# Hot-swap tray for 3.5 inch server drives

**Who and why**
- Technicians swap failed drives from the cold aisle while the server runs.
- No tools at the server. Fitting a drive into the tray on a bench, with a screwdriver, is fine.
- 500,000 a year. A middle-priced product: every drive needs one.

**The drive (SFF-8301)**
- 101.6 ±0.25 wide, 147 long, 26.1 mm high; 0.8 kg; 10 W.
- 6-32 side threads 28.5 and 130.1 mm from the connector end, 6.35 mm from the underside. Screws enter 3.0 to 3.56 mm.
- Any drive within tolerance fits, and leaves no lasting deformation in the tray.

**The bay (seen from the front, drive's underside up)**
- 109.6 mm between walls; trays at 27.7 mm pitch.
- Drive centred 1.95 mm left of the bay's centre, connector end 178 mm behind the mouth.
- The left wall has a lip 4 mm thick at the mouth, with a slot behind it, to work against.
- Two 2 mm square status lamps on the backplane, 185 mm behind the mouth, 3.5 mm in from the right wall, 3.2 mm above and below mid-height. They must be seen from the front.
- The tray gets no power.

**Targets**
- Seating the connector takes 50 N; the hand gives 20 N at most.
- The tray is driven at least 4 mm, both in and out.
- One finger releases it with 10 N at most.
- Shut, it withstands a 50 N pull anywhere on the front.
- It stands at most 12 mm proud of the mouth.
- Empty mass at most 220 g.
- Fan air enters through the front and warms by 12 °C at most.
- The front shields against radio interference, touching metal on all four sides, and drains static before the connector mates.
- 500 swaps.

The designer's answer:

## What the drive leaves of the bay

The pitch is 27.7 mm and the drive 26.1 mm high, so floor and running gap share 1.6 mm. Across the bay, the off-centre drive leaves 2.05 mm on the left and 5.95 mm on the right. Anything bulky must go on the right or in front.

Three loads matter: 50 N to seat the connector, a 50 N pull on the shut front, and the clamping of the drive screws.

## A steel pan

A moulded tray would save a die, but even a floor of 1.4 mm PC-ABS, which fills nearly all the height, is about 15 times less stiff in bending than 0.76 mm steel (210 × 0.76³ against 2.3 × 1.4³). I fold the floor and two rails from 0.76 mm galvanised DX51D. The pan is 109 mm wide and 27.5 mm high. The drive lies against the floor, and its lid ends 0.64 mm inside the rails' edges.

The floor is pierced with eight windows, 36 slots and two round holes. They remove about 7,500 mm², or 45 g. Without them the tray would weigh 230 g and miss its target.

## One rail that gives

Drive widths vary by 0.5 mm in all. With two stiff rails set for the widest drive, the screws would have to bend the pan to grip the narrowest. Loose shims would be lost on the bench. Instead the right rail, behind its fixed front end, hangs on the floor by four links 1.4 mm wide, each with a leg about 11 mm long beside the rail. They bend sideways but are stiff lengthwise. The pocket has the nominal width, so the rail moves at most 0.25 mm either way.

On the left, dimples 1 mm deep touch the drive and sink the screw heads. On the right, steel spacers 3.9 mm long fill the gap, so that no plastic is clamped. A 4 mm screw enters the drive by 4 − 0.76 = 3.24 mm on the left; a 7.8 mm screw enters by 7.8 − 0.76 − 3.9 = 3.14 mm on the right. The long screw has only 3.5 mm of thread, so that its plain shank stops it if it is used on the left.

## Drawing the connector home

A plain handle passes the whole 50 N to the hand, so the tray needs a lever working on the bay's lip. Its nose reaches 9.5 mm from the pivot. Nose and hand share the load, so a neat 30 mm lever would need 50 × 9.5 / (30 + 9.5) = 12 N before friction and spring, which can more than double it. I run the lever across the face instead: 79 mm from pivot to tip, which gives 50 × 9.5 / (79 + 9.5) = 5.4 N before friction.

A heel in front of the pivot bears on the mouth when the lever opens and pushes the tray out. At 65 degrees the nose lies inside the rail's line, slanted shoulders stop the lever, and it becomes the handle.

So long a lever covers the air inlet, so it gets a mouth 45.9 × 21.6 mm. Two slim ribbed bars remain. With 20 N at the tip, each carries 10 N × 56 mm on a section modulus of about 11 mm³: 50 MPa. That is near yield for PC-ABS and easy for zinc, so the lever is die-cast.

The lever turns on a 2.5 mm steel pin in two lugs of a PC-ABS bezel. Nose and hand together push the bezel back with the 50 N of seating load. Two ledges 0.4 mm high butt on the floor's edge and spare the bezel screws. The one near the pin is 20 mm long and takes most of the push: at worst about 50 / (20 × 0.4) = 6 MPa.

## A latch that one finger opens

The simplest latch is a hook on a moulded spring arm. In the room beside the button the arm could be about 15 mm long; at 1.5 mm thick and 2.5 mm of travel it strains by 1.5 × 1.5 × 2.5 / 15² = 2.5% at every swap, too much for PC-ABS to repeat. I use a sliding acetal catch with its own coil spring.

The button moves in 3 mm, and its 45 degree wedge drives the catch sideways. Play may take 0.4 mm; the remaining 2.6 mm clears the barb's 1.5 mm overlap by 1.1 mm. A torsion spring then swings the lever out. With the lever pushed home there is 0.6 mm between barb and catch, so that the catch always drops in.

Two coil springs push the button back out. Wound from 0.35 mm wire, they would press with 2.7 N when it is fully in, and a push at its edge with high friction would take about 11 N, 1 N too much. I use 0.3 mm wire, which presses with 1.4 N fully in and 0.47 N fully out. The catch's spring pushes the button sideways with 1.1 N and 0.48 N there; at a friction coefficient of 0.4 that holds it back by less than 0.5 N and 0.2 N, so it still returns.

## Air and shielding through one face

The lever's openings total about 1,200 mm². Ten watts at a 12 °C rise need about 0.7 l/s, which passes at roughly 0.6 m/s. Behind the lever the bezel has three open cells, and behind these stands a vented shield.

Separate gaskets on four edges would be four more parts to fit. One stamping of 0.08 mm stainless spring strip carries 98 hexagonal holes, 4.2 mm across flats, and fingers on every edge. It is clamped between bezel and rails. The side fingers reach the bay with more than 10 mm still to go, before the connector mates.

## Light without power

Two acrylic light pipes, 2 mm square, run from the lamps to windows in the bezel's chamfers. The left side has no room for them. A PC-ABS holder on the right rail carries both pipes and the drive spacers.

## Processes at 500,000 a year

- **Pan and shield:** progressive dies. The pan needs rounded corners and slits wider than the sheet; the hard strip needs generous bend radii and an allowance for springback.
- **Lever:** hot-chamber zinc casting, with draft, one slide for the cam and one for the barb. Both pin holes are reamed in one jig.
- **Bezel:** injection moulded, cored from behind, with slides for the flanks and the pivot bore.
- **Button, catch, cover, holder:** straight-pull moulds, with even walls, and with draft on all but the shallow catch.
- **Light pipes:** a polished mould, gated far from the end faces.
- **Pin and spacers:** cold headed. **Springs:** coiled from stainless wire.

Bought parts are six 2.5 × 8 mm thread-forming screws and four 6-32 drive screws.

## Order of assembly

1. Lay the torsion spring in the bezel's cradle, set the lever over it wide open, and press in the pin.
2. From behind, add the button, its springs, the catch with its spring, and the latch cover with two screws.
3. Slide the shield on.
4. Press the spacers into the holder, lay in the pipes, and heat-stake the holder to the right rail.
5. Slide the front between the rails and over the pipes' ends, and drive four screws.

The drive screws go in with the drive.

## Check against the brief

- **Drive fit and screw entry:** met at nominal sizes; 3.24 and 3.14 mm, which leaves only 0.14 mm for tolerances on the right. The long screw must grow to 7.9 mm, to enter by 3.24 mm too, and the tolerances of screw, spacer and sheet must be added up.
- **No lasting deformation:** missed. I estimate that the links spring back fully from 0.1 mm, but keep a set of 0.04 to 0.07 mm at the ends of the drive's tolerance. Softer links would hold the rail less firmly. Even so, their legs must be lengthened until they spring back from the full 0.25 mm; the length has to be worked out, and the rail's hold on the drive tested with it.
- **Bay:** met at nominal sizes; 109 mm, or 109.25 with the widest drive, in 109.6, and 27.5 mm at 27.7 pitch. Whether the pan's tolerances fit these gaps has to be worked out. The drive sits 1.94 mm left of centre, its connector end 178 mm behind the mouth.
- **Hand force, 20 N:** to be tested; I expect 11 to 16 N with friction.
- **Driven travel, 4 mm:** met; nearly 4.9 mm out and about 4.4 mm in.
- **Release, 10 N:** to be tested; I expect 4 to 7 N, and about 11 − (2.7 − 1.4) = 9.7 N when the button is pressed at its edge with high friction. If it takes more than 10 N, the button needs longer guides.
- **50 N pull:** to be tested. At the lever's tip it also loads the cam's nose, and puts 50 × (79 + 9.5) / 75 = 59 N on the catch, whose own nose sees about 28 MPa.
- **Proud of the mouth:** met; 9.6 mm of the 12 allowed, with the lever resting on the catch.
- **Mass:** met; 185 g of the 220 allowed.
- **No tools at the server:** met.
- **Air, visible lamps, 500 swaps:** to be tested. For the air, the pressure drop in the narrow gaps past the drive must be calculated first.
- **Shielding:** contact on four sides and early static contact are met; attenuation is to be tested. The largest openings are at the shield's corners, two of which pass the pipes.
- **Cost:** not costed; parts and tools must be quoted.

Other weak spots: a wide drive must be pushed in over the left dimples, with up to an estimated 50 N of side force, which the longer link legs must also bring down. The side fingers, pressed flush, come close to yield; their fatigue over 500 swaps is still to be calculated. The acetal catch and acrylic pipes lack the flame rating of the PC-ABS parts; whether the buyer allows that is an open question, and if not, both need other plastics. The longer link legs and the 7.9 mm screw called for here are not in the model yet.

design.py (build123d, millimetres) builds the pieces and their assembly, and ends with product, the parts list, where each made piece names the folder of its shop programs. Its other words: bodies: what moves as one, the first standing still; joins: how the copies of a body hold; joints: a tree, each at 0 in the pose drawn; after: joints that move first; holds_by: the pair that keeps a setting, or hand, or load; flexible: thin and springy; stops: copies that meet at the end of a range; followers: pushed along until they touch; springs: their two ends; order: each copy with the way it comes from, and how far; show: about six seconds of the product at work; set: formed after fitting; part_of: the larger machine; carries: the load of its use; yearly: how many are made in a year; spec: the ratings, loads, sizes and flows of such a product; turn: leaves its place by turning; tools: tool points with their payload. Part 1 of 2:

FILE: design.py
"""3.5 inch hot-swap drive tray, lying floor up: x across, y from the bezel to the drive's connector."""
from math import cos, radians, sin

from build123d import *


WIDTH, HEIGHT = 109, 27.5
MID = HEIGHT / 2  # all pieces but the pan are built with this height as their z = 0
DRAFT, CAST_DRAFT, PLAY = 0.6, 2, 0.2

# The bay is the server maker's own. Its walls lie 0.3 outside the rails, and the next tray's floor STACK_GAP off the open side.
# The cam's nose bears in a slot that begins at y = -1, and its heel on the bay's mouth at y = -5
STACK_GAP = 0.2

# Pan
SHEET, FOLD_R, NICK_R = 0.76, 1, 0.4
RAIL_X = WIDTH / 2 - SHEET
FOLD_X, FOLD_Z = RAIL_X - FOLD_R, HEIGHT - SHEET - FOLD_R
FOLD_START, FLOOR_END, TAB_END, CORNER_Y = 12.4, 173, 178.7, 7.3
RAIL_START, RAIL_END, RAIL_TOP = 11, 183, HEIGHT - 2.2
GAP_X, SLIT, LINK, KNEE_R = 44.3, 1, 1.4, 1.9
X0, X1, X2, X3 = GAP_X, GAP_X + SLIT, GAP_X + SLIT + LINK, GAP_X + 2 * SLIT + LINK  # floor's edge, link's two edges, rail strip's edge
EDGE_X, RELIEF_X = 53.3, 52.3  # a relief where each fold begins
FRONT_LEFT = [(-42.1, 0, NICK_R), (-42.1, 1.3, 1), (-48.5, 8.9, NICK_R), (-49.2, 8.3, NICK_R),
              (-48.3, CORNER_Y, NICK_R), (-EDGE_X, CORNER_Y, 0.8)]  # the nick in this corner is a punch wide
RELIEF = [(EDGE_X, FOLD_START - SLIT, NICK_R), (RELIEF_X, FOLD_START - SLIT, NICK_R), (RELIEF_X, FOLD_START, NICK_R)]
FLOOR_FRONT = {-1: FRONT_LEFT + [(-x, y, r) for x, y, r in RELIEF], 1: [(EDGE_X, 0, 0.8)] + RELIEF}  # from the middle to each fold
FLOOR_REAR = [(X1, FLOOR_END, 3), (X1, 158.8, NICK_R), (X0, 158.8, NICK_R), (X0, TAB_END, 2), (3.5, TAB_END, 2), (3.5, FLOOR_END, 1)]
RAIL = [(FOLD_START, RAIL_TOP, NICK_R), (RAIL_START, RAIL_TOP, NICK_R), (RAIL_START, 0, 1), (171, 0, 3),
        (RAIL_END, 8, 2), (RAIL_END, 20, 2), (180, RAIL_TOP, 1), (FLOOR_END, RAIL_TOP, NICK_R)]
FLEXURE_GAPS = [[corner if len(corner) == 3 else (*corner, NICK_R) for corner in gap] for gap in (  # between one link and the next
    [(X0, 113.5), (X1, 113.5), (X1, 127.3, KNEE_R), (X3, 127.3), (X3, 170.3), (X2, 170.3), (X2, 155.2, KNEE_R), (X0, 155.2)],
    [(X3, 124.8), (X2, 124.8), (X2, 110, KNEE_R), (X0, 110), (X0, 81.3), (X2, 81.3, KNEE_R), (X2, 66.8), (X3, 66.8)],
    [(X1, 77.5), (X0, 77.5), (X0, 37), (X2, 37, KNEE_R), (X2, 22.3), (X3, 22.3), (X3, 64.6), (X1, 64.6, KNEE_R)])]
CURVE_Y, CURVE_END, CURVE_R = 16.6, 33.5, 6
FOLD_NOTCHES = {-1: [(15.2, 16.2), (68.8, 72.6), (84.4, 89.7), (147, 151.4), (162, 167.4)], 1: [(29, 58), (123.3, 130.5), (147, 153.3)]}
SLOT_W, SLOT_X, SLOT_PITCH = 3.2, -48.4, 6.25
BRIDGE_W, BRIDGE_Y, BRIDGE_PITCH = 3, 78.7, 15.3
HALVES, LONG, THIRDS, SHORT = [(0, 3), (3, 6)], [(0, 4), (4, 6)], [(0, 2), (2, 5), (5, 6)], [(0, 1), (2, 3), (5, 6)]  # from bridge to bridge
COLUMNS = [LONG, HALVES, THIRDS, HALVES, LONG, HALVES, THIRDS, SHORT, SHORT, HALVES, THIRDS, HALVES, LONG, HALVES, THIRDS]
SLOTS = [(SLOT_X + i * SLOT_PITCH, BRIDGE_Y + (a + b) / 2 * BRIDGE_PITCH, (b - a) * BRIDGE_PITCH - BRIDGE_W)
         for i, column in enumerate(COLUMNS) for a, b in column]
ROUND_D, ROUND_HOLES = 5.2, [(SLOT_X + 7.5 * SLOT_PITCH, y) for y in (100, 146)]
WINDOW_W, WINDOW_L, WINDOW_R = 27.3, 17.5, 1
WINDOWS = [(-35.3 + 31.3 * i, 26.4 + 21.6 * j) for i in range(3) for j in range(3) if (i, j) != (1, 2)]

# Drive pocket and side holes to SFF-8301 (101.6 +-0.25 x 147 x 26.1, 6-32 UNC): the drive lies on the floor, its connector at the floor's end
DRIVE_END, DRIVE_PITCH = 28.5, 101.6
DRIVE_YS, DRIVE_Z = (FLOOR_END - DRIVE_END, FLOOR_END - DRIVE_END - DRIVE_PITCH), HEIGHT - SHEET - 6.35
DRIVE_SCREW_D, DRIVE_SCREW_L, LONG_SCREW_L, DRIVE_HEAD_D, DRIVE_HEAD_H = 3.5, 4, 7.8, 5.4, 0.8
LONG_THREAD_L = 3.5  # the rest of the long screw is plain, so that it can't go too deep into the drive from the left rail
DRIVE_HOLE, DIMPLE_D, DIMPLE_H = 4, 6, 1
SPACER_D, SPACER_L, SPACER_HEAD, SPACER_HEAD_H, SPACER_GRIP, SPACER_BOSS = 5, 3.9, 5.6, 0.6, 0.04, 8
SEAT_X = RAIL_X - DIMPLE_H - SPACER_L  # the spacers' inner ends, 101.6 from the left dimples; the right rail gives either way

# Thread-forming screws of bezel and latch cover
SCREW_D, SCREW_L, SCREW_HEAD, PILOT, SCREW_HOLE, BOSS = 2.5, 8, 4.7, 2, 3.6, 4.5
SCREW_Y, SCREW_ZS = 14.5, (-4.5, 4.5)
COVER_SCREW_X, COVER_SCREW_ZS = 32, (-7.2, 7.2)

# Bezel
FRONT, CHAMFER_Y, BROW_Y, FLANGE_Y, STEP_Y, BACK = -13.8, -8.6, -6.6, -4.3, -1.2, 17.5
STRIP = 0.08  # the EMI shield, which lies between bezel and rails
SIDE_X, FLANGE_X, BROW_X = RAIL_X - STRIP, 54.3, -43.2
PIVOT_X, PIVOT_Y, PIN_D, PIN_L, PIN_DIMPLE, OPEN = -48, -2, 2.5, 26.8, 0.4, 65
PIN_SHANK, PIN_BORE, KNURL_D, KNURL_L, PIN_CHAMFER = PIN_D - 0.05, PIN_D + 0.1, PIN_D + 0.1, 3, 0.25
LUG_R, LUG_IN, LUG_OUT, KNUCKLE_Y, KNUCKLE_X, SHOULDER_Y, CRADLE_H = 3.8, 5.2, 9.8, 0.9, -38, 4.2, 4
WALL, SKIN, ROOM_HALF, ROOM_R, BEVEL = 1.2, 2, 11.4, 0.5, 0.65
GRILLE_Y, KNUCKLE_T, CELLS, VANE, RECESS_HALF = -3, 1.6, 3, 1, 12.6
POCKET_FRONT, POCKET_BACK, POCKET_X = 1.9, SCREW_Y - BOSS / 2, {-1: 48.6, 1: 50.7}  # room for the side fingers
GATE_X, GATE_R = 25.3, 1.3
NOSE = [(22.9, BROW_Y), (31.4, FRONT)]  # the slope that the lever's tip lies over
BEZEL_PLAN = [(0.4 - SIDE_X, BACK), (-SIDE_X, BACK - 0.4), (-SIDE_X, KNUCKLE_Y), (PIVOT_X - LUG_R, -1),
              (PIVOT_X - LUG_R, PIVOT_Y - LUG_R, LUG_R), (BROW_X, PIVOT_Y - LUG_R), (BROW_X, BROW_Y), *NOSE,
              (FLANGE_X - 0.1, FRONT, 0.5), (FLANGE_X, FLANGE_Y), (SIDE_X, FLANGE_Y), (SIDE_X, BACK - 0.4), (SIDE_X - 0.4, BACK)]
BEZEL_SECTION = [(FRONT, 8.5), (CHAMFER_Y, MID - 0.1), (STEP_Y, MID), (STEP_Y, MID - SHEET), (BACK, MID - SHEET - PLAY)]
LEDGE_H, LEDGES = 0.4, [(-42, -22), (42, 50)]

# EMI shield. Each row of fingers runs from the middle of the plate outward: (flat, bend angle, radius) for each bend, then the last flat
SHIELD_R, SHIELD_HALF, PANEL_HALF, FLANGE_HALF, PLATE_X, PLATE_HALF = 0.5, 12.45, 8.5, 46, 49.3, 11.8
SIDE_FINGERS, EDGE_FINGERS, FINGER_GAP, EDGE_ROOT, SEAT_FRONT = 4, 18, 1, 15, 4.5
# The side fingers are no higher than will spring back from flush with the rails
SIDE_ROW = [(SIDE_X - SHIELD_R, 90, SHIELD_R), (BACK - SHIELD_R - RAIL_START, -28, 1), (4.4, 63, 1.5)], 3.4
# The long rows are drawn as they sit, one pressed by the pan's floor and one by the next tray. Free, each stands 0.6 further out
FLOOR_ROW = [(SHIELD_HALF - SHIELD_R, 90, SHIELD_R), (BACK - SHIELD_R - EDGE_ROOT, -6, 1)], 4.4
OPEN_ROW = [(SHIELD_HALF - SHIELD_R, 90, SHIELD_R), (BACK - SHIELD_R - EDGE_ROOT, -12, 1), (6.5, 40, 1.5)], 2.3  # free, its tips still lie inside the rails' edges
FLOOR_FREE, OPEN_FREE = 7, 5  # degrees
SHIELD_HOLE, VENT_AF, VENT_PITCH, VENT_COLUMNS = 3.3, 4.2, 4.8, 20
VENTS = [((i - (VENT_COLUMNS - 1 - row % 2) / 2) * VENT_PITCH, row * VENT_PITCH * cos(radians(30)))
         for row in range(-2, 3) for i in range(VENT_COLUMNS - row % 2)]

# Lever
CHEEK_R, CHEEK_IN, LEVER_HALF = 4, LUG_OUT + 0.1, MID - 0.2
PAD_FRONT, PAD_FLOOR, PAD_BACK, BAR_FRONT, BAR_BACK = -14.4, -12.4, -7.9, -10.6, -7.1
MOUTH_LEFT, MOUTH_RIGHT, MOUTH_HALF = -24.6, 21.5, 10.8
PAD_VENT_X, PAD_VENT_W, PAD_VENT_H, PAD_BAR = -36.4, 8.3, 14.6, 3
HEEL, TIP, TIP_ROOT = (-53.5, -9.4), (31, FRONT), (23.1, BAR_BACK)
CAM = [(-56.1, PIVOT_Y + CHEEK_R, 1), (-57.6, -1, 0.3), (-54, -1, 2), (-51.9, -4.2, 5), (-51.5, -7.3, 1)]
LEVER_PLAN = [HEEL, (-47.3, PAD_FRONT, 0.6), (-29.3, PAD_FRONT, 0.6), (MOUTH_LEFT, BAR_FRONT), (MOUTH_RIGHT, BAR_FRONT), (26.5, FRONT, 0.6),
              (*TIP, 0.3), (*TIP_ROOT, 2), (-28.5, BAR_BACK), (-28.5, PAD_BACK), (PIVOT_X + CHEEK_R + 0.1, PAD_BACK),
              (PIVOT_X + CHEEK_R, PIVOT_Y + CHEEK_R, CHEEK_R), *CAM]
LEVER_SECTION = [(PAD_FRONT, LEVER_HALF + PAD_FRONT - CHAMFER_Y), (CHAMFER_Y, LEVER_HALF), (PIVOT_Y + CHEEK_R, LEVER_HALF - 0.15)]
PAD_HOLLOW = [(-50.6, BAR_BACK), (-50.5, -9), (-46.6, PAD_FLOOR), (-30, PAD_FLOOR), (-26.6, -9.6), (-26.5, BAR_BACK)]
RIB_Y, RIB_OUT, STOP_PAD = GRILLE_Y - 0.4, RECESS_HALF - 0.4, 4
HOOK_X, HOOK_T, HOOK_H, BARB, BARB_Y, HOOK_END = 23.8, 2.4, 4, 1.8, -2.6, 1.4
LATCH_GAP = 0.6  # between barb and catch with the lever on its stop, so that the catch always drops in
BARB_X = HOOK_X + HOOK_T + BARB

# Button, catch, latch cover and their springs
BUTTON_X, BUTTON_W, BUTTON_H, BUTTON_R, STROKE = 41.4, 12, 20.4, 2.5, 3
STOP_Y, SKIRT_Y, LEG_OUT, CAP, POST_W = -8.8, -7.6, 10.9, 1.4, 4
BUTTON_GATE_Z, GATE_GROOVE_W, GATE_GROOVE_DEPTH = -8.5, 3, 0.6
BORE_LEFT, BORE_RIGHT = BUTTON_X - BUTTON_W / 2 - PLAY, BUTTON_X + BUTTON_W / 2 + PLAY
COVER_Y, COVER_T, COVER_GRIP, BAY_LEFT, BAY_RIGHT = 2.6, 3, 2.6, 23.1, 48
CATCH_Y, CATCH_H, CATCH_END, WEDGE_X, WEDGE = -5.2, 3.6, 41.2, 40, 2.2
CATCH_SPRING_Y = (CATCH_Y + COVER_Y - PLAY) / 2
CATCH_SPRING = dict(wire=0.25, outer=3.4, active_coils=5, free_length=8.7, fitted_length=BORE_RIGHT + 0.1 - CATCH_END)
BUTTON_SPRING = dict(wire=0.3, outer=4, active_coils=9, free_length=16.5, fitted_length=COVER_Y - FRONT - CAP)
BUTTON_SPRING_ZS, SPIGOT_D, SPIGOT_L = (-5.8, 5.8), 2.4, 4

# Lever spring
WIRE, COIL_R, COIL_PITCH, COILS = 0.7, 2.1, 1, 9
FIXED_WAY, LEVER_WAY = 3, -32  # the directions of its legs
COIL_ANGLE = 360 * COILS + 180 + LEVER_WAY - FIXED_WAY
COIL_H = COIL_PITCH * COIL_ANGLE / 360
FIXED_LEG, LEVER_LEG = [(seat - (COIL_R + WIRE / 2) * cos(radians(way))) / abs(sin(radians(way)))
                        for seat, way in ((KNUCKLE_Y - PIVOT_Y, FIXED_WAY), (PIVOT_Y - PAD_FLOOR, LEVER_WAY))]

# Light pipes and their holder
PIPE, PIPE_X, PIPE_Z, PIPE_ROOM, PIPE_FRONT, PIPE_END, PIPE_END_Z = 2, 51.3, 10.5, 1.35, -10.7, 179, 3.2
PIPE_BEND, PIPE_R, PIPE_PEG_D, PIPE_PEG_L, PIPE_PEG_YS = (157, 171), 16, 1, 4.3, (70, 153)
PIPE_GATE_Y, PIPE_GATE_ROOM = 90, 4
HOLDER_START, HOLDER_HALF, WEB, HOLDER_RIB = 18.2, 12.7, 1.4, 3
HOLDER_WINDOWS, HOLDER_WINDOW_Z, HOLDER_WINDOW_H = [(48.5, 16), (60, 2), (64.7, 2)], -3, 9
STAKE_D, STAKE_HOLE, STAKE_HEAD, STAKE_BOSS, STAKE_YS = 3, 3.3, 4.4, 4.8, (74, 99, 124)  # close together, so that the holder's ends are free to grow
SPACERS = [(y, DRIVE_Z - MID) for y in DRIVE_YS]


def outline(corners):
    """A face from its corners, each (u, v) or (u, v, radius)."""
    with BuildSketch() as face:
        Polygon(*[c[:2] for c in corners], align=None)
        for u, v, radius in [c for c in corners if len(c) == 3 and c[2]]:
            fillet(face.vertices().sort_by_distance((u, v, 0))[0], radius)
    return face.sketch


def span(u0, u1, v0, v1=None, radius=0):
    """A rectangle by its limits; from -v0 to v0 if v1 is left out."""
    v0, v1 = (-v0, v0) if v1 is None else (v0, v1)
    return outline([(u, v, radius) for u, v in ((u0, v0), (u1, v0), (u1, v1), (u0, v1))])


def both_sides(half):
    """A face that is symmetric about v = 0, from its upper corners."""
    return outline(half + [(u, -v, *r) for u, v, *r in reversed(half)])


def across(y):
    """The plane across the tray at y: u is x, v is z, and it looks toward the front."""
    return Plane.XZ.offset(-y)


def curved_slit(end_x):
    return [(X0, CURVE_END, NICK_R), (X0, CURVE_Y, CURVE_R + SLIT), (end_x, CURVE_Y, NICK_R), (end_x, CURVE_Y + SLIT, NICK_R),
            (X1, CURVE_Y + SLIT, CURVE_R), (X1, CURVE_END, NICK_R)]


def make_pan():
    with BuildPart() as pan:
        # Two rails with their folds and dimples
        with BuildSketch(across(FLOOR_END)):
            with Locations((FOLD_X, FOLD_Z)):
                Circle(FOLD_R + SHEET)
                Circle(FOLD_R, mode=Mode.SUBTRACT)
            add(span(FOLD_X, WIDTH, FOLD_Z, HEIGHT), mode=Mode.INTERSECT)
        extrude(amount=FLOOR_END - FOLD_START)
        with BuildSketch(Plane.YZ.offset(RAIL_X)):
            add(outline(RAIL + [(FLOOR_END, FOLD_Z), (FOLD_START, FOLD_Z)]))
        extrude(amount=SHEET)
        # Dimples that seat the drive or its spacers, and sink the screws' heads
        for x, mode in ((RAIL_X, Mode.ADD), (WIDTH / 2, Mode.SUBTRACT)):
            with Locations(Plane.YZ.offset(x - DIMPLE_H / 2)), Locations([(y, DRIVE_Z) for y in DRIVE_YS]):
                Cone(DIMPLE_D / 2, DIMPLE_D / 2 + DIMPLE_H, DIMPLE_H, mode=mode)
        mirror(about=Plane.YZ)
        # Floor
        with BuildSketch(Plane.XY.offset(HEIGHT - SHEET)):
            add(outline(FLOOR_FRONT[-1][::-1] + FLOOR_FRONT[1] + [(FOLD_X, FOLD_START), (FOLD_X, FLOOR_END)]
                        + FLOOR_REAR + [(-FOLD_X, FLOOR_END), (-FOLD_X, FOLD_START)]))
            for x, y, length in SLOTS:
                with Locations((x, y)):
                    SlotOverall(length, SLOT_W, rotation=90, mode=Mode.SUBTRACT)
            with Locations(ROUND_HOLES):
                Circle(ROUND_D / 2, mode=Mode.SUBTRACT)
            with Locations(WINDOWS):
                RectangleRounded(WINDOW_W, WINDOW_L, WINDOW_R, mode=Mode.SUBTRACT)
            for gap in FLEXURE_GAPS:
                add(outline(gap), mode=Mode.SUBTRACT)
        extrude(amount=SHEET)
        # The front link's slit runs on through the fold
        with BuildSketch(Plane.XY.offset(RAIL_TOP)):
            add(outline(curved_slit(WIDTH)))
        extrude(amount=HEIGHT, mode=Mode.SUBTRACT)
        for side, notches in FOLD_NOTCHES.items():
            with BuildSketch(Plane.YZ.offset(side * RELIEF_X)):
                for y0, y1 in notches:
                    add(outline([(y0, RAIL_TOP, NICK_R), (y1, RAIL_TOP, NICK_R), (y1, HEIGHT), (y0, HEIGHT)]))
            extrude(amount=side * WIDTH, mode=Mode.SUBTRACT)
        # Holes for drive screws, bezel screws and the holder's stakes
        with Locations([Location((0, y, DRIVE_Z), (0, 90, 0)) for y in DRIVE_YS]):
            Hole(DRIVE_HOLE / 2)
        with Locations([Location((side * WIDTH / 2, SCREW_Y, MID + z), (0, 90 * side, 0)) for side in (-1, 1) for z in SCREW_ZS]):
            CounterSinkHole(SCREW_HOLE / 2, SCREW_HEAD / 2, SHEET, 90)
        with Locations([Location((WIDTH / 2, y, MID), (0, 90, 0)) for y in STAKE_YS]):
            CounterSinkHole(STAKE_HOLE / 2, STAKE_HEAD / 2, SHEET, 90)
    return pan.part


def bezel_block():
    with BuildPart() as block:
        with BuildSketch():
            add(outline(BEZEL_PLAN))
        extrude(amount=MID, both=True)
        with BuildSketch(Plane.YZ):
            add(both_sides(BEZEL_SECTION))
        extrude(amount=WIDTH, both=True, mode=Mode.INTERSECT)
        # Bevels that clear the pan's folds
        with BuildSketch(across(BACK)):
            with GridLocations(2 * SIDE_X, 2 * (MID - SHEET), 2, 2):
                RegularPolygon(BEVEL, 4)
        extrude(amount=BACK - STEP_Y, mode=Mode.SUBTRACT)
    return block.part


def bezel_front_rooms():
    """What is hollowed from the front: room for the lever's cheeks, ribs and spring, and the two status windows."""
    # The cheeks' rear edges meet the slanted shoulder when the lever is open; it is relieved near the pivot, so that they bear on a long arm
    shoulder = lambda y: PIVOT_X + (CHEEK_R - (y - PIVOT_Y) * cos(radians(OPEN))) / sin(radians(OPEN))
    with BuildPart() as rooms:
        with BuildSketch(Plane(origin=(0, 0, LUG_OUT)).rotated((DRAFT, 0, 0))):
            add(outline([(-WIDTH, FRONT), (BROW_X + 0.2, FRONT), (BROW_X + 0.2, PIVOT_Y), (shoulder(SHOULDER_Y) + 0.6, SHOULDER_Y - 0.2),
                         (shoulder(SHOULDER_Y), SHOULDER_Y), (shoulder(CORNER_Y), CORNER_Y), (-WIDTH, CORNER_Y)]))
            with Locations((PIVOT_X, PIVOT_Y)):
                Circle(CHEEK_R + 2 * PLAY)
        extrude(amount=MID, dir=(0, 0, 1))
        with BuildSketch(across(FRONT)):
            with Locations((PIPE_X, PIPE_Z)):
                RectangleRounded(PIPE + 1, PIPE + 1, 0.6)
        extrude(amount=FRONT - BROW_Y, taper=3)
        mirror(about=Plane.XY)
        for left, right, half, floor in ((BROW_X - PLAY, MOUTH_RIGHT + 0.4, RECESS_HALF, GRILLE_Y), (BROW_X + 1.5, KNUCKLE_X, LUG_OUT + WALL, KNUCKLE_Y),
                                         (-WIDTH, KNUCKLE_X, LUG_IN, KNUCKLE_Y)):
            with BuildSketch(across(BROW_Y)):
                add(span(left, right, half))
            extrude(amount=BROW_Y - floor, taper=DRAFT)
    return rooms.part

def bezel_rear_rooms():
    """What is hollowed from behind"""
    boss_in, boss_out = SCREW_ZS[1] - BOSS / 2, SCREW_ZS[1] + BOSS / 2
    vent_left, vent_right = KNUCKLE_X + WALL + PLAY, BAY_LEFT - WALL - PLAY
    cell = (vent_right - vent_left + VANE) / CELLS
    with BuildPart() as rooms:
        # Rooms that follow the nose: for the light pipes, between the right screws, and round the catch's guide
        left, right = BAY_RIGHT + WALL, PIPE_X + PIPE_ROOM
        with BuildSketch(across(BACK)):
            add(span(left, right, boss_in, radius=ROOM_R))
            add(span(left, right, boss_out, PIPE_Z + PIPE_ROOM, ROOM_R))
            mirror(about=Plane.XZ)
        extrude(amount=BACK - FRONT, taper=DRAFT)
        with BuildSketch(across(COVER_Y)):
            add(span(BAY_LEFT, BORE_LEFT - WALL - 0.1, ROOM_HALF - PLAY, radius=ROOM_R))
            with Locations([(COVER_SCREW_X - BOSS / 2, z) for z in COVER_SCREW_ZS]):
                Rectangle(BUTTON_W, BOSS, align=(Align.MIN, Align.CENTER), mode=Mode.SUBTRACT)
            with Locations([(BARB_X + 1, k * (CATCH_H + WALL + 2 * PLAY) / 2) for k in (-1, 0, 1)]):
                Rectangle(BUTTON_W, WALL, align=(Align.MIN, Align.CENTER), mode=Mode.SUBTRACT)
        extrude(amount=COVER_Y - FRONT, taper=DRAFT)
        add(bezel_block().moved(Pos(0, SKIN)), mode=Mode.INTERSECT)
        # Air cells between the vanes; the bays round the screw bosses, which spread the air over the whole shield
        wall_x, boss_x = KNUCKLE_T - POCKET_X[-1], SCREW_L - SIDE_X
        bosses = lambda x, end: [(x, boss_in), (end, boss_in), (end, boss_out), (x, boss_out)]
        bays = [(span(vent_left + n * cell, vent_left + (n + 1) * cell - VANE, ROOM_HALF, radius=ROOM_R), BACK, GRILLE_Y) for n in range(CELLS)]
        bays += [(both_sides(bosses(wall_x, boss_x) + [(wall_x, LUG_OUT - WALL), (BROW_X, LUG_OUT - WALL), (BROW_X, ROOM_HALF), (vent_left + WALL, ROOM_HALF)]),
                  BACK, KNUCKLE_Y + KNUCKLE_T),
                 (span(wall_x, vent_left, boss_out, ROOM_HALF), BACK, CORNER_Y + KNUCKLE_T),
                 (span(wall_x, vent_left, -ROOM_HALF, -boss_out), BACK, CORNER_Y + KNUCKLE_T),
                 (both_sides(bosses(WALL - SIDE_X, boss_x) + [(WALL - SIDE_X, ROOM_HALF), (vent_left, ROOM_HALF)]), BACK, POCKET_BACK + WALL),
                 (both_sides(bosses(PIPE_X, BAY_RIGHT) + [(PIPE_X, ROOM_HALF), (vent_right - WALL, ROOM_HALF)]), BACK, COVER_Y)]
        # The ways of the button's legs, the vestige of its gate, the catch and the hook
        bays += [(span(BORE_LEFT - 0.15, BORE_RIGHT + 0.15, LEG_OUT + 0.3, radius=0.3), COVER_Y, STOP_Y),
                 (span(BUTTON_X, BORE_RIGHT + GATE_GROOVE_DEPTH, BUTTON_GATE_Z - GATE_GROOVE_W / 2, BUTTON_GATE_Z + GATE_GROOVE_W / 2, 0.3), COVER_Y, STOP_Y),
                 (span(BARB_X, BUTTON_X, CATCH_H / 2 + PLAY), COVER_Y, CATCH_Y),
                 (span(BAY_LEFT, BARB_X + 0.6, HOOK_H / 2 + 1), COVER_Y, FRONT)]
        for room, mouth, floor in bays:
            with BuildSketch(across(mouth)):
                add(room)
            extrude(amount=mouth - floor, taper=DRAFT)
        # The cover screws' pilots core their bosses down to the nose
        with BuildSketch(across(COVER_Y)):
            with Locations([(COVER_SCREW_X, z) for z in COVER_SCREW_ZS]):
                Circle(PILOT / 2 + 0.05)
        extrude(amount=COVER_Y - FRONT - SKIN, taper=DRAFT)
    return rooms.part


def bezel_side_rooms(side):
    """What is hollowed from one flank: the pocket that its fingers spring into, and on the right two slots that core the screws' ribs"""
    with BuildPart() as rooms:
        with BuildSketch(Plane(origin=(side * WIDTH / 2, 0, 0), x_dir=(0, 1, 0), z_dir=(-side, 0, 0))) as flank:
            add(span(POCKET_FRONT, POCKET_BACK, PANEL_HALF + 0.3))
        extrude(amount=WIDTH / 2 - POCKET_X[side], taper=DRAFT)
        if side > 0:
            with BuildSketch(flank.workplanes[0]):
                for z in SCREW_ZS:
                    add(span(FRONT + SKIN, POCKET_FRONT - WALL, z - PILOT / 2, z + PILOT / 2, ROOM_R))
            extrude(amount=WIDTH / 2 - BAY_RIGHT - WALL, taper=DRAFT)
    return rooms.part


def make_bezel():
    with BuildPart() as bezel:
        add(bezel_block())
        add([bezel_front_rooms(), bezel_rear_rooms(), bezel_side_rooms(-1), bezel_side_rooms(1)], mode=Mode.SUBTRACT)
        # Button bore
        with BuildSketch(across(STOP_Y)):
            with Locations((BUTTON_X, 0)):
                RectangleRounded(BUTTON_W + 2 * PLAY, BUTTON_H + 2 * PLAY, BUTTON_R + PLAY)
        extrude(amount=STOP_Y - FRONT, taper=-DRAFT, mode=Mode.SUBTRACT)
        # Cradle that holds the lever's spring on the pivot's axis until the pin is in
        with BuildSketch():
            add(span(PIVOT_X - LUG_R, PIVOT_X + LUG_R, PIVOT_Y, KNUCKLE_Y))
            with Locations((PIVOT_X, PIVOT_Y)):
                Circle(COIL_R + (WIRE + PLAY) / 2, mode=Mode.SUBTRACT)
        extrude(amount=CRADLE_H / 2, both=True)
        # Seats for the shield's two long rows of fingers
        with BuildSketch(Plane.YZ):
            add(outline([(SEAT_FRONT, MID), (SEAT_FRONT, SHIELD_HALF + 0.1), (BACK - 0.3, SHIELD_HALF - 0.05), (BACK, SHIELD_HALF - 0.3), (BACK, MID)]))
            mirror(about=Plane.XZ)
        extrude(amount=FLANGE_HALF + 0.3, both=True, mode=Mode.SUBTRACT)
        # Low ledges in the seam, which butt on the floor's edge and take the cam's push off the screws
        with BuildSketch(across(0)):
            for left, right in LEDGES:
                add(span(left, right, MID - SHEET - PLAY, MID - SHEET + LEDGE_H))
        extrude(amount=-STEP_Y)
        # Pivot bore, pilot holes, and the gate's scallop
        with Locations((PIVOT_X, PIVOT_Y)):
            Hole(PIN_BORE / 2)
        with Locations([Location((side * SIDE_X, SCREW_Y, z), (0, 90 * side, 0)) for side in (-1, 1) for z in SCREW_ZS]):
            CounterSinkHole(PILOT / 2, PILOT / 2 + 0.55, SCREW_L + WALL, 90)
        with BuildSketch(Plane.XY.offset(MID - SHEET)):
            with Locations((GATE_X, STEP_Y + GATE_R / 2)):
                Circle(GATE_R)
        extrude(amount=SHEET, mode=Mode.SUBTRACT)
    return bezel.part


def pad_hollow():
    """The hollow behind the lever's pad"""
    with BuildPart() as hollow:
        with BuildSketch():
            add(outline(PAD_HOLLOW))
        extrude(amount=MID, both=True)
        with BuildSketch(Plane.YZ):
            add(both_sides([(PAD_FLOOR, 7.5), (-10, CHEEK_IN - 0.2), (BAR_BACK, CHEEK_IN - 0.1)]))
        extrude(amount=WIDTH, both=True, mode=Mode.INTERSECT)
    return hollow.part


def make_lever(bore=PIN_D):
    with BuildPart() as lever:
        with BuildSketch():
            add(outline(LEVER_PLAN))
        extrude(amount=MID, both=True)
        with BuildSketch(Plane.YZ):
            add(both_sides(LEVER_SECTION))
        extrude(amount=WIDTH, both=True, mode=Mode.INTERSECT)
        # Room between the two cheeks
        with BuildSketch(across(PAD_BACK)):
            add(span(-WIDTH, KNUCKLE_X, CHEEK_IN))
        extrude(amount=-MID, taper=-CAST_DRAFT, mode=Mode.SUBTRACT)
        # Hollow pad with two vents; the spring's leg lies on the bar between them
        add(pad_hollow(), mode=Mode.SUBTRACT)
        with BuildSketch(across(PAD_FRONT)):
            with Locations((PAD_VENT_X, 0)), GridLocations(PAD_VENT_W + PAD_BAR, 0, 2, 1):
                RectangleRounded(PAD_VENT_W, PAD_VENT_H, 0.8)
        extrude(amount=PAD_FRONT - CHAMFER_Y, taper=CAST_DRAFT, mode=Mode.SUBTRACT)
        # Mouth for air and fingers
        with BuildSketch(across(BAR_FRONT)):
            with Locations(((MOUTH_LEFT + MOUTH_RIGHT) / 2, 0)):
                RectangleRounded(MOUTH_RIGHT - MOUTH_LEFT - PLAY, 2 * MOUTH_HALF, 1.5)
        extrude(amount=BAR_FRONT - BAR_BACK, taper=CAST_DRAFT, mode=Mode.SUBTRACT)
        # Ribs from the cheeks along the bars; only the pads at their far ends stop on the bezel
        for left, back in ((PIVOT_X, RIB_Y), (MOUTH_RIGHT - STOP_PAD, GRILLE_Y)):
            with BuildSketch(across(PAD_BACK)):
                add(span(left, MOUTH_RIGHT, MOUTH_HALF, RIB_OUT))
                mirror(about=Plane.XZ)
            extrude(amount=PAD_BACK - back, taper=CAST_DRAFT)
        fillet([lever.edges().sort_by_distance((PIVOT_X + CHEEK_R, RIB_Y, side * (MOUTH_HALF + RIB_OUT) / 2))[0] for side in (-1, 1)], WALL)
        fillet([lever.edges().sort_by_distance((x, y, z))[0] for x, y in ((0, BAR_BACK), (KNUCKLE_X, PAD_BACK)) for z in (-RIB_OUT, RIB_OUT)], 0.3)
        # Hook: a square barb with a ramp behind it
        with BuildPart():
            with BuildSketch():
                add(outline([(HOOK_X - 0.2, BAR_FRONT), (HOOK_X + HOOK_T, BAR_FRONT), (HOOK_X + HOOK_T, BARB_Y), (BARB_X, BARB_Y),
                             (BARB_X, BARB_Y + 0.6), (BARB_X - HOOK_T, HOOK_END), (HOOK_X, HOOK_END, 0.5)]))
            extrude(amount=HOOK_H, both=True)
            with BuildSketch(across(BAR_FRONT)):
                add(span(0, WIDTH, HOOK_H / 2))
            extrude(amount=BAR_FRONT - HOOK_END, taper=1, mode=Mode.INTERSECT)
        if bore:
            with Locations((PIVOT_X, PIVOT_Y)):
                Hole(bore / 2)
    return lever.part


def make_button():
    with BuildPart() as button:
        with BuildSketch(across(STOP_Y)):
            RectangleRounded(BUTTON_W, BUTTON_H, BUTTON_R)
        extrude(amount=STOP_Y - FRONT, taper=DRAFT)
        chamfer(button.faces().sort_by(Axis.Y)[0].edges(), 0.6)
        # Flange, and two legs that bottom on the cover; their posts run through it as a rear guide
        with BuildSketch(across(STOP_Y)):
            Rectangle(BUTTON_W, 2 * LEG_OUT)
        extrude(amount=STOP_Y - SKIRT_Y)
        with BuildSketch(across(SKIRT_Y)):
            add(span(-BUTTON_W / 2, BUTTON_W / 2, LEG_OUT - CAP, LEG_OUT))
            mirror(about=Plane.XZ)
        extrude(amount=SKIRT_Y - COVER_Y + STROKE, taper=DRAFT)
        with BuildSketch(across(COVER_Y - STROKE)):
            add(span(-POST_W / 2, POST_W / 2, LEG_OUT - CAP + 0.1, LEG_OUT - 0.1))
            mirror(about=Plane.XZ)
        extrude(amount=-STROKE - COVER_T, taper=DRAFT)
        with BuildSketch(across(SKIRT_Y)):
            RectangleRounded(BUTTON_W - 2 * CAP, BUTTON_H - 2 * CAP, BUTTON_R - CAP)
        extrude(amount=SKIRT_Y - FRONT - CAP, taper=DRAFT, mode=Mode.SUBTRACT)
        # Spring spigots and the 45 degree wedge
        with BuildSketch(across(FRONT + CAP)):
            with Locations([(0, z) for z in BUTTON_SPRING_ZS]):
                Circle(SPIGOT_D / 2)
        extrude(amount=-SPIGOT_L, taper=2)
        with BuildPart():
            with BuildSketch(across(FRONT + CAP)):
                add(span(0.1 - BUTTON_W / 2, WEDGE_X - BUTTON_X + 0.1, WALL / 2))
            extrude(amount=FRONT + CAP - CATCH_Y - WEDGE, taper=DRAFT)
            split(bisect_by=Plane(origin=(WEDGE_X - BUTTON_X, CATCH_Y, 0), z_dir=(-1, -1, 0)))
    return button.part


def make_catch():
    """Nose with a lead-in at the left, ramp for the button's wedge, spigot for the spring"""
    nose, back, spine = HOOK_X + HOOK_T + 0.3, COVER_Y - PLAY, CATCH_Y + WEDGE + STROKE + 0.4
    throat, notch = BARB_X + 2 * PLAY, BORE_LEFT - STROKE - PLAY
    with BuildPart() as catch:
        with BuildSketch():
            add(outline([(nose, BARB_Y - LATCH_GAP), (nose, CATCH_Y + 1.3), (nose + 1, CATCH_Y), (notch, CATCH_Y), (notch, spine),
                         (WEDGE_X + CATCH_Y - spine, spine), (WEDGE_X, CATCH_Y), (CATCH_END, CATCH_Y), (CATCH_END, back, 0.5),
                         (throat, back, 0.5), (throat, BARB_Y - LATCH_GAP)]))
            with Locations(((throat + notch) / 2, CATCH_SPRING_Y)):
                SlotOverall(4.4, 1.4, rotation=90, mode=Mode.SUBTRACT)
            with Locations((CATCH_END - 1.9, CATCH_SPRING_Y + 0.7)):
                Circle(0.8, mode=Mode.SUBTRACT)
        extrude(amount=CATCH_H / 2, both=True)
        with BuildSketch(Plane.YZ.offset(CATCH_END)):
            with Locations((CATCH_SPRING_Y, 0)):
                Circle(SPIGOT_D / 2)
        extrude(amount=CATCH_SPRING["fitted_length"] - STROKE - PLAY)
    return catch.part


def make_latch_cover():
    """Shuts the latch bay, guides the catch and the button's posts, and seats the button's springs. Its left end lies on the bay's wall"""
    with BuildPart() as cover:
        with BuildSketch(across(0)):
            add(span(BAY_LEFT - WALL - PLAY, BORE_RIGHT - 0.1, ROOM_HALF - 0.35, radius=1))
            with Locations((BUTTON_X, 0)), GridLocations(0, 2 * LEG_OUT, 1, 2):
                Rectangle(POST_W + PLAY, 2 * CAP, mode=Mode.SUBTRACT)
        extrude(amount=-COVER_T, taper=1)
        with BuildSketch(across(0)):
            with Locations([(BUTTON_X, z) for z in BUTTON_SPRING_ZS]):
                Circle(SPIGOT_D / 2)
            with Locations((BUTTON_X, 0)), GridLocations(0, CATCH_H + WALL + 2 * PLAY, 1, 2):
                Rectangle(BUTTON_W - 1, WALL)
        extrude(amount=SPIGOT_L, taper=2)
        with Locations([Location((COVER_SCREW_X, COVER_T, z), (-90, 0, 0)) for z in COVER_SCREW_ZS]):
            CounterSinkHole((SCREW_D + PLAY) / 2, SCREW_HEAD / 2 + COVER_T - COVER_GRIP, COVER_T, 90)
    return cover.part


def make_coil(spring):
    with BuildPart() as coil:
        with BuildSketch():
            Circle(spring["outer"] / 2)
            Circle(spring["outer"] / 2 - spring["wire"], mode=Mode.SUBTRACT)
        extrude(amount=spring["fitted_length"])
    return coil.part


def make_catch_spring():
    return make_coil(CATCH_SPRING)


def make_button_spring():
    return make_coil(BUTTON_SPRING)


def lever_spring_path():
    """From the tip that lies on the bezel, round the pin, to the tip that lies on the lever."""
    coil = Helix(COIL_PITCH, COIL_H, COIL_R).moved(Location((0, 0, -COIL_H / 2), FIXED_WAY + 90))
    fixed_tip = coil @ 0 + Vector(FIXED_LEG, 0).rotate(Axis.Z, FIXED_WAY)
    lever_tip = coil @ 1 + Vector(LEVER_LEG, 0).rotate(Axis.Z, LEVER_WAY)
    return Wire([Edge.make_line(fixed_tip, coil @ 0), *coil.edges(), Edge.make_line(coil @ 1, lever_tip)])


def make_lever_spring():
    path = lever_spring_path()
    with BuildPart() as spring:
        with BuildSketch(Plane(path @ 0, z_dir=path % 0)):
            Circle(WIRE / 2)
        sweep(path=path)
    return spring.part


def finger_profile(row):
    """The section of a row of fingers: u runs from the middle of the plate, v along the tray."""
    bends, tip = row
    with BuildSketch() as profile:
        with BuildLine():
            point, way = Vector(0, BACK + STRIP / 2), Vector(1, 0)
            for flat, angle, radius in bends:
                arc = JernArc(Line(point, point + way * flat) @ 1, way, radius + STRIP / 2, -angle)
                point, way = arc @ 1, arc % 1
            Line(point, point + way * tip)
        trace(line_width=STRIP)
    return profile.sketch


def finger_gaps(half, count):
    """Where the slits lie that part a flange into fingers."""
    pitch = (2 * half + FINGER_GAP) / count
    return [(n - count / 2) * pitch for n in range(1, count)]


def make_emi_shield():
    """A vented plate behind the bezel, with fingers on all four edges. The side fingers' tips turn in toward their pockets."""
    with BuildPart() as shield:
        # Side panels
        with BuildSketch():
            add(finger_profile(SIDE_ROW))
        extrude(amount=PANEL_HALF, both=True)
        with BuildSketch(Plane.YZ):
            with Locations([(0, z) for z in finger_gaps(PANEL_HALF, SIDE_FINGERS)]):
                SlotOverall(2 * POCKET_BACK, FINGER_GAP)
            with Locations([(SCREW_Y, z) for z in SCREW_ZS]):
                Circle(SHIELD_HOLE / 2)
        extrude(amount=WIDTH, mode=Mode.SUBTRACT)
        mirror(about=Plane.YZ)
        # Long flanges
        for row, turn in ((FLOOR_ROW, -90), (OPEN_ROW, 90)):
            with BuildSketch(Plane.XY.rotated((0, turn, 0))):
                add(finger_profile(row))
            extrude(amount=FLANGE_HALF, both=True)
        with BuildSketch():
            with Locations([(x, 0) for x in finger_gaps(FLANGE_HALF, EDGE_FINGERS)]):
                SlotOverall(2 * (EDGE_ROOT + FINGER_GAP), FINGER_GAP, rotation=90)
        extrude(amount=HEIGHT, both=True, mode=Mode.SUBTRACT)
        # Plate and vents
        with BuildSketch(across(BACK)):
            Rectangle(2 * PLATE_X, 2 * PLATE_HALF)
        extrude(amount=-STRIP)
        with BuildSketch(across(BACK)):
            with Locations(VENTS):
                RegularPolygon(VENT_AF / 2, 6, major_radius=False, rotation=30)
        extrude(amount=-STRIP, mode=Mode.SUBTRACT)
    return shield.part


def pipe_band(width, start):
    """A band along the upper light pipe, in y and z, which swings in to the backplane's lamp."""
    with BuildSketch() as band:
        with BuildLine():
            FilletPolyline((start, PIPE_Z), (PIPE_BEND[0], PIPE_Z), (PIPE_BEND[1], PIPE_END_Z), (PIPE_END, PIPE_END_Z), radius=PIPE_R)
            offset(amount=width / 2, side=Side.BOTH)
        make_face()
        add(span(start, PIPE_END, HEIGHT), mode=Mode.INTERSECT)
    return band.sketch


def make_light_pipe():
    """Its square front end looks out of the window in the bezel's chamfer; cross pegs space it between holder and rail"""
    with BuildPart() as pipe:
        with BuildSketch(Plane.YZ):
            add(pipe_band(PIPE, PIPE_FRONT))
        extrude(amount=PIPE / 2, both=True)
        with BuildSketch(Plane.YZ):
            with Locations([(y, PIPE_Z) for y in PIPE_PEG_YS]):
                Circle(PIPE_PEG_D / 2)
        extrude(amount=PIPE_PEG_L / 2, both=True)
    return pipe.part


def spacer_wall():
    """The spacer's outside, from the drive to the rail."""
    neck = SPACER_L - SPACER_HEAD_H
    return [(SPACER_D / 2 - 0.1, 0), (SPACER_D / 2, 0.1), (SPACER_D / 2, neck), (SPACER_HEAD / 2, neck), (SPACER_HEAD / 2, SPACER_L)]


def make_drive_spacer():
    """Steel between the right rail and the drive, so that the screw clamps no plastic. Its head is trapped between holder and rail"""
    with BuildPart() as spacer:
        with BuildSketch(Plane.XZ):
            add(outline([(DRIVE_HOLE / 2, 0), *spacer_wall(), (DRIVE_HOLE / 2, SPACER_L)]))
        revolve(axis=Axis.Z)
    return spacer.part

def make_pipe_holder(staked=True):
    """Lines the right rail; x = 0 is the face beside the drive"""
    thick, sink = RAIL_X - SEAT_X, (STAKE_HEAD - STAKE_HOLE) / 2
    with BuildPart() as holder:
        with BuildSketch(Plane.YZ):
            add(both_sides([(HOLDER_START, HOLDER_HALF), (FLOOR_END, HOLDER_HALF, 2), (PIPE_END, PIPE_END_Z + 3, 1)]))
            for y, length in HOLDER_WINDOWS:
                with Locations((y, HOLDER_WINDOW_Z)):
                    RectangleRounded(length, HOLDER_WINDOW_H, 0.6, mode=Mode.SUBTRACT)
        extrude(amount=WEB)
        # Walls of the two channels; the outer ones have a gap for the vestige of the pipe's gate
        with BuildSketch(Plane.YZ.offset(WEB)):
            add(pipe_band(2 * (HOLDER_HALF - PIPE_Z), HOLDER_START))
            add(pipe_band(PIPE + PLAY, HOLDER_START), mode=Mode.SUBTRACT)
            with Locations((PIPE_GATE_Y, HOLDER_HALF)):
                Rectangle(PIPE_GATE_ROOM, 2 * PIPE, mode=Mode.SUBTRACT)
            mirror(about=Plane.XZ)
            with Locations(SPACERS):
                Rectangle(SPACER_BOSS + 2 * WALL, SPACER_BOSS, mode=Mode.SUBTRACT)
        extrude(amount=HOLDER_RIB, taper=1)
        # Bosses for the drive's spacers, open toward the pipe
        with BuildSketch(Plane.YZ.offset(WEB)):
            with Locations(SPACERS):
                Circle(SPACER_BOSS / 2)
            add(pipe_band(2 * (HOLDER_HALF - PIPE_Z), HOLDER_START), mode=Mode.SUBTRACT)
        extrude(amount=SPACER_L - SPACER_HEAD_H - WEB, taper=1)
        with BuildSketch(Plane.YZ):
            with Locations(SPACERS):
                Circle((SPACER_D - SPACER_GRIP) / 2)
        extrude(amount=SPACER_L, taper=-DRAFT, mode=Mode.SUBTRACT)
        # The pipes' rear pegs locate them, and the front ones float in slots
        with BuildSketch(Plane.YZ):
            with Locations([(PIPE_PEG_YS[1], z) for z in (-PIPE_Z, PIPE_Z)]):
                Circle((PIPE_PEG_D + PLAY) / 2)
            with Locations([(PIPE_PEG_YS[0], z) for z in (-PIPE_Z, PIPE_Z)]):
                SlotOverall(PIPE_PEG_D + 1, PIPE_PEG_D + PLAY)
        extrude(amount=WEB, mode=Mode.SUBTRACT)
        # Cored bosses with pegs, which are melted flush into the rail's countersinks
        with Locations(Plane.YZ), Locations([(y, 0) for y in STAKE_YS]):
            up = (Align.CENTER, Align.CENTER, Align.MIN)
            Cone(STAKE_BOSS / 2 + 0.1, STAKE_BOSS / 2, thick, align=up)
            Cone(STAKE_D / 2 - 0.2, STAKE_D / 2 - 0.3, thick - WALL, align=up, mode=Mode.SUBTRACT)
            with Locations((0, 0, thick)):
                Cylinder(*((STAKE_HOLE / 2, SHEET) if staked else (STAKE_D / 2, SHEET + 0.4)), align=up)
            if staked:
                with Locations((0, 0, thick + SHEET - sink)):
                    Cone(STAKE_HOLE / 2, STAKE_HEAD / 2, sink, align=up)
    return holder.part


def make_screw(d, length, head):
    """A screw with a cross recess; head lists the corners from the shank to the rim of the top."""
    top = head[-1][1]
    with BuildPart() as screw:
        with BuildSketch(Plane.XZ):
            add(outline([(0, -length), (d / 2 - 0.3, -length), (d / 2, 0.3 - length), *head, (0, top)]))
        revolve(axis=Axis.Z)
        for plane in (Plane.XZ, Plane.YZ):
            with BuildSketch(plane):
                add(outline([(-d / 2, top), (0, top - 0.6 * d), (d / 2, top)]))
            extrude(amount=d / 8, both=True, mode=Mode.SUBTRACT)
    return screw.part


def make_bezel_screw():
    return make_screw(SCREW_D, SCREW_L, [(SCREW_D / 2, (SCREW_D - SCREW_HEAD) / 2), (SCREW_HEAD / 2, 0)])


def make_drive_screw(length=DRIVE_SCREW_L):
    """Its thread is the drive's, which it enters by 3.2"""
    return make_screw(DRIVE_SCREW_D, length, [(DRIVE_SCREW_D / 2, 0), (DRIVE_HEAD_D / 2, 0), (DRIVE_HEAD_D / 2, DRIVE_HEAD_H, 0.4)])


def make_long_drive_screw():
    return make_drive_screw(LONG_SCREW_L)


def pin_profile():
    shank, knurl, c = PIN_SHANK / 2, KNURL_D / 2, PIN_CHAMFER
    return [(0, 0), (shank - c, 0), (shank, c), (shank, PIN_L - KNURL_L - c), (knurl, PIN_L - KNURL_L), (knurl, PIN_L - c),
            (knurl - c, PIN_L), (PIN_DIMPLE, PIN_L), (0, PIN_L - c)]


def make_pivot_pin():
    """Its knurled end bites into the upper cheek; the knurl is drawn plain"""
    with BuildPart() as pin:
        with BuildSketch(Plane.XZ):
            add(outline(pin_profile()))
        revolve(axis=Axis.Z)
    return pin.part


LEVEL = STACK_GAP + MID  # the tray lies on its lower row of fingers

if __name__ == "__main__":
    pipe, screw, button_spring = make_light_pipe(), make_bezel_screw(), make_button_spring()
    spacer, drive_screw, long_screw = make_drive_spacer(), make_drive_screw(), make_long_drive_screw()
    assembly = Compound(children=[
        Location((0, 0, STACK_GAP)) * make_pan(),  # Pan-1
        Location((0, 0, LEVEL)) * make_bezel(),  # Bezel-1
        Location((0, 0, LEVEL)) * make_lever(),  # Lever-1
        Location((PIVOT_X, PIVOT_Y, LEVEL - PIN_L / 2)) * make_pivot_pin(),  # Pivot pin-1
        Location((PIVOT_X, PIVOT_Y, LEVEL)) * make_lever_spring(),  # Lever spring-1
        Location((BUTTON_X, 0, LEVEL)) * make_button(),  # Button-1
        *[Location((BUTTON_X, FRONT + CAP, LEVEL + z), (-90, 0, 0)) * button_spring for z in BUTTON_SPRING_ZS],  # Button spring
        Location((0, 0, LEVEL)) * make_catch(),  # Catch-1
        Location((CATCH_END, CATCH_SPRING_Y, LEVEL), (0, 90, 0)) * make_catch_spring(),  # Catch spring-1
        Location((0, COVER_Y, LEVEL)) * make_latch_cover(),  # Latch cover-1
        Location((0, 0, LEVEL)) * make_emi_shield(),  # EMI shield-1
        Location((SEAT_X, 0, LEVEL)) * make_pipe_holder(),  # Pipe holder-1
        *[Location((PIPE_X, 0, LEVEL), (0, turn, 0)) * pipe for turn in (0, 180)],  # Light pipe
        *[Location((side * WIDTH / 2, SCREW_Y, LEVEL + z), (0, 90 * side, 0)) * screw for side in (-1, 1) for z in SCREW_ZS],  # Bezel screw
        *[Location((COVER_SCREW_X, COVER_Y + COVER_GRIP, LEVEL + z), (-90, 0, 0)) * screw for z in COVER_SCREW_ZS],  # Cover screw
        *[Location((SEAT_X, y, LEVEL + z), (0, 90, 0)) * spacer for y, z in SPACERS],  # Drive spacer
        *[Location((DIMPLE_H - WIDTH / 2, y, LEVEL + z), (0, -90, 0)) * drive_screw for y, z in SPACERS],  # Drive screw
        *[Location((WIDTH / 2 - DIMPLE_H, y, LEVEL + z), (0, 90, 0)) * long_screw for y, z in SPACERS],  # Long drive screw
    ])

PIVOT = Vector(PIVOT_X, PIVOT_Y, LEVEL)
FORMING_SCREW = {"bought": "thread-forming screw for plastics 2.5 x 8, countersunk, cross recess", "material": "steel", "finish": "zinc steel",
                 "threads": [{"male": True, "d": SCREW_D, "pitch": -1.1, "from": [0, 0, -1.2], "to": [0, 0, -SCREW_L]}]}
DRIVE_SCREWS = {name: {"bought": f"drive screw 6-32 UNC x {length}, thread {thread} long, wafer head, cross recess, locking patch", "material": "steel", "finish": finish, "hosted": True,
                       "threads": [{"male": True, "d": DRIVE_SCREW_D, "pitch": 0.794, "from": [0, 0, thread - length], "to": [0, 0, -length]}]}
                for name, length, thread, finish in (("Drive screw", DRIVE_SCREW_L, DRIVE_SCREW_L, "blackened steel"),
                                                     ("Long drive screw", LONG_SCREW_L, LONG_THREAD_L, "zinc steel"))}
product = {
    "name": "3.5 inch hot-swap drive tray",
    "yearly": 500000,
    "part_of": "server drive bay, with its 3.5 inch drive",
    "pieces": {
        "Pan": {"folder": "pan", "material": "galvanised steel DX51D", "finish": "zinc steel"},
        "Bezel": {"folder": "bezel", "material": "PC-ABS V0", "finish": "#2a3740 plastic"},
        "Lever": {"folder": "lever", "material": "zinc", "finish": "#7b7268 paint"},
        "Lever spring": {"folder": "lever_spring", "material": "stainless spring steel 301", "finish": "stainless steel", "flexible": True},
        "Button": {"folder": "button", "material": "PC-ABS V0", "finish": "#2a3740 plastic"},
        "Button spring": {"folder": "button_spring", "material": "stainless spring steel 301", "finish": "stainless steel"},
        "Catch": {"folder": "catch", "material": "acetal (POM)", "finish": "black plastic"},
        "Catch spring": {"folder": "catch_spring", "material": "stainless spring steel 301", "finish": "stainless steel"},
        "Latch cover": {"folder": "latch_cover", "material": "PC-ABS V0", "finish": "black plastic"},
        "EMI shield": {"folder": "emi_shield", "material": "stainless spring steel 301", "finish": "stainless steel", "flexible": True},
        "Pipe holder": {"folder": "pipe_holder", "material": "PC-ABS V0", "finish": "black plastic", "set": True},
        "Light pipe": {"folder": "light_pipe", "material": "acrylic", "finish": "clear"},
        "Pivot pin": {"folder": "pivot_pin", "material": "bolt steel 23MnB4", "finish": "zinc steel"},
        "Drive spacer": {"folder": "drive_spacer", "material": "cold-heading steel C10C", "finish": "zinc steel"},
        "Bezel screw": FORMING_SCREW,
        "Cover screw": FORMING_SCREW,
        **DRIVE_SCREWS,
    },
    "bodies": {"frame": ["Pan-1"], "lever": ["Lever-1", "Pivot pin-1"], "button": ["Button-1", "Button spring-1", "Button spring-2"], "catch": ["Catch-1"]},
    "joins": [["Pivot pin-1", "Lever-1", "press"], ["Pipe holder-1", "Pan-1", "stake"],
              ["Drive spacer-1", "Pipe holder-1", "press"], ["Drive spacer-2", "Pipe holder-1", "press"]],
    "joints": [
        {"name": "button", "type": "slide", "on": "frame", "moves": "button", "at": [BUTTON_X, STOP_Y, LEVEL], "axis": [0, 1, 0], "range": [0, STROKE]},
        {"name": "catch", "type": "slide", "on": "frame", "moves": "catch", "at": [COVER_SCREW_X, CATCH_SPRING_Y, LEVEL], "axis": [1, 0, 0], "range": [0, STROKE + PLAY]},
        # It needs the button only to open. At 0 it is pushed home; let go, it rests LATCH_GAP further out, on the catch
        {"name": "lever", "type": "hinge", "on": "frame", "moves": "lever", "at": PIVOT, "axis": [0, 0, -1], "range": [0, OPEN],
         "after": {"button": STROKE}, "holds_by": ["Catch-1", "Lever-1"]},
    ],
    "stops": [{"joint": "button", "at": 0, "between": ["Button-1", "Bezel-1"]}, {"joint": "button", "at": STROKE, "between": ["Button-1", "Latch cover-1"]},
              {"joint": "catch", "at": 0, "between": ["Catch-1", "Button-1"]}, {"joint": "catch", "at": STROKE + PLAY, "between": ["Catch-1", "Bezel-1"]},
              {"joint": "lever", "at": 0, "between": ["Lever-1", "Bezel-1"]}, {"joint": "lever", "at": OPEN, "between": ["Lever-1", "Bezel-1"]}],
    "followers": [{"joint": "catch", "between": ["Catch-1", "Button-1", "Lever-1"], "toward": -1}],
    "springs": [
        {"copy": "Lever spring-1", "from": ["frame", PIVOT + lever_spring_path() @ 0], "to": ["lever", PIVOT + lever_spring_path() @ 1]},
        {"copy": "Catch spring-1", "from": ["catch", [CATCH_END, CATCH_SPRING_Y, LEVEL]], "to": ["frame", [CATCH_END + CATCH_SPRING["fitted_length"], CATCH_SPRING_Y, LEVEL]]},
        *[{"copy": f"Button spring-{n}", "from": ["button", [BUTTON_X, FRONT + CAP, LEVEL + z]], "to": ["frame", [BUTTON_X, COVER_Y, LEVEL + z]]}
          for n, z in enumerate(BUTTON_SPRING_ZS, 1)],
    ],
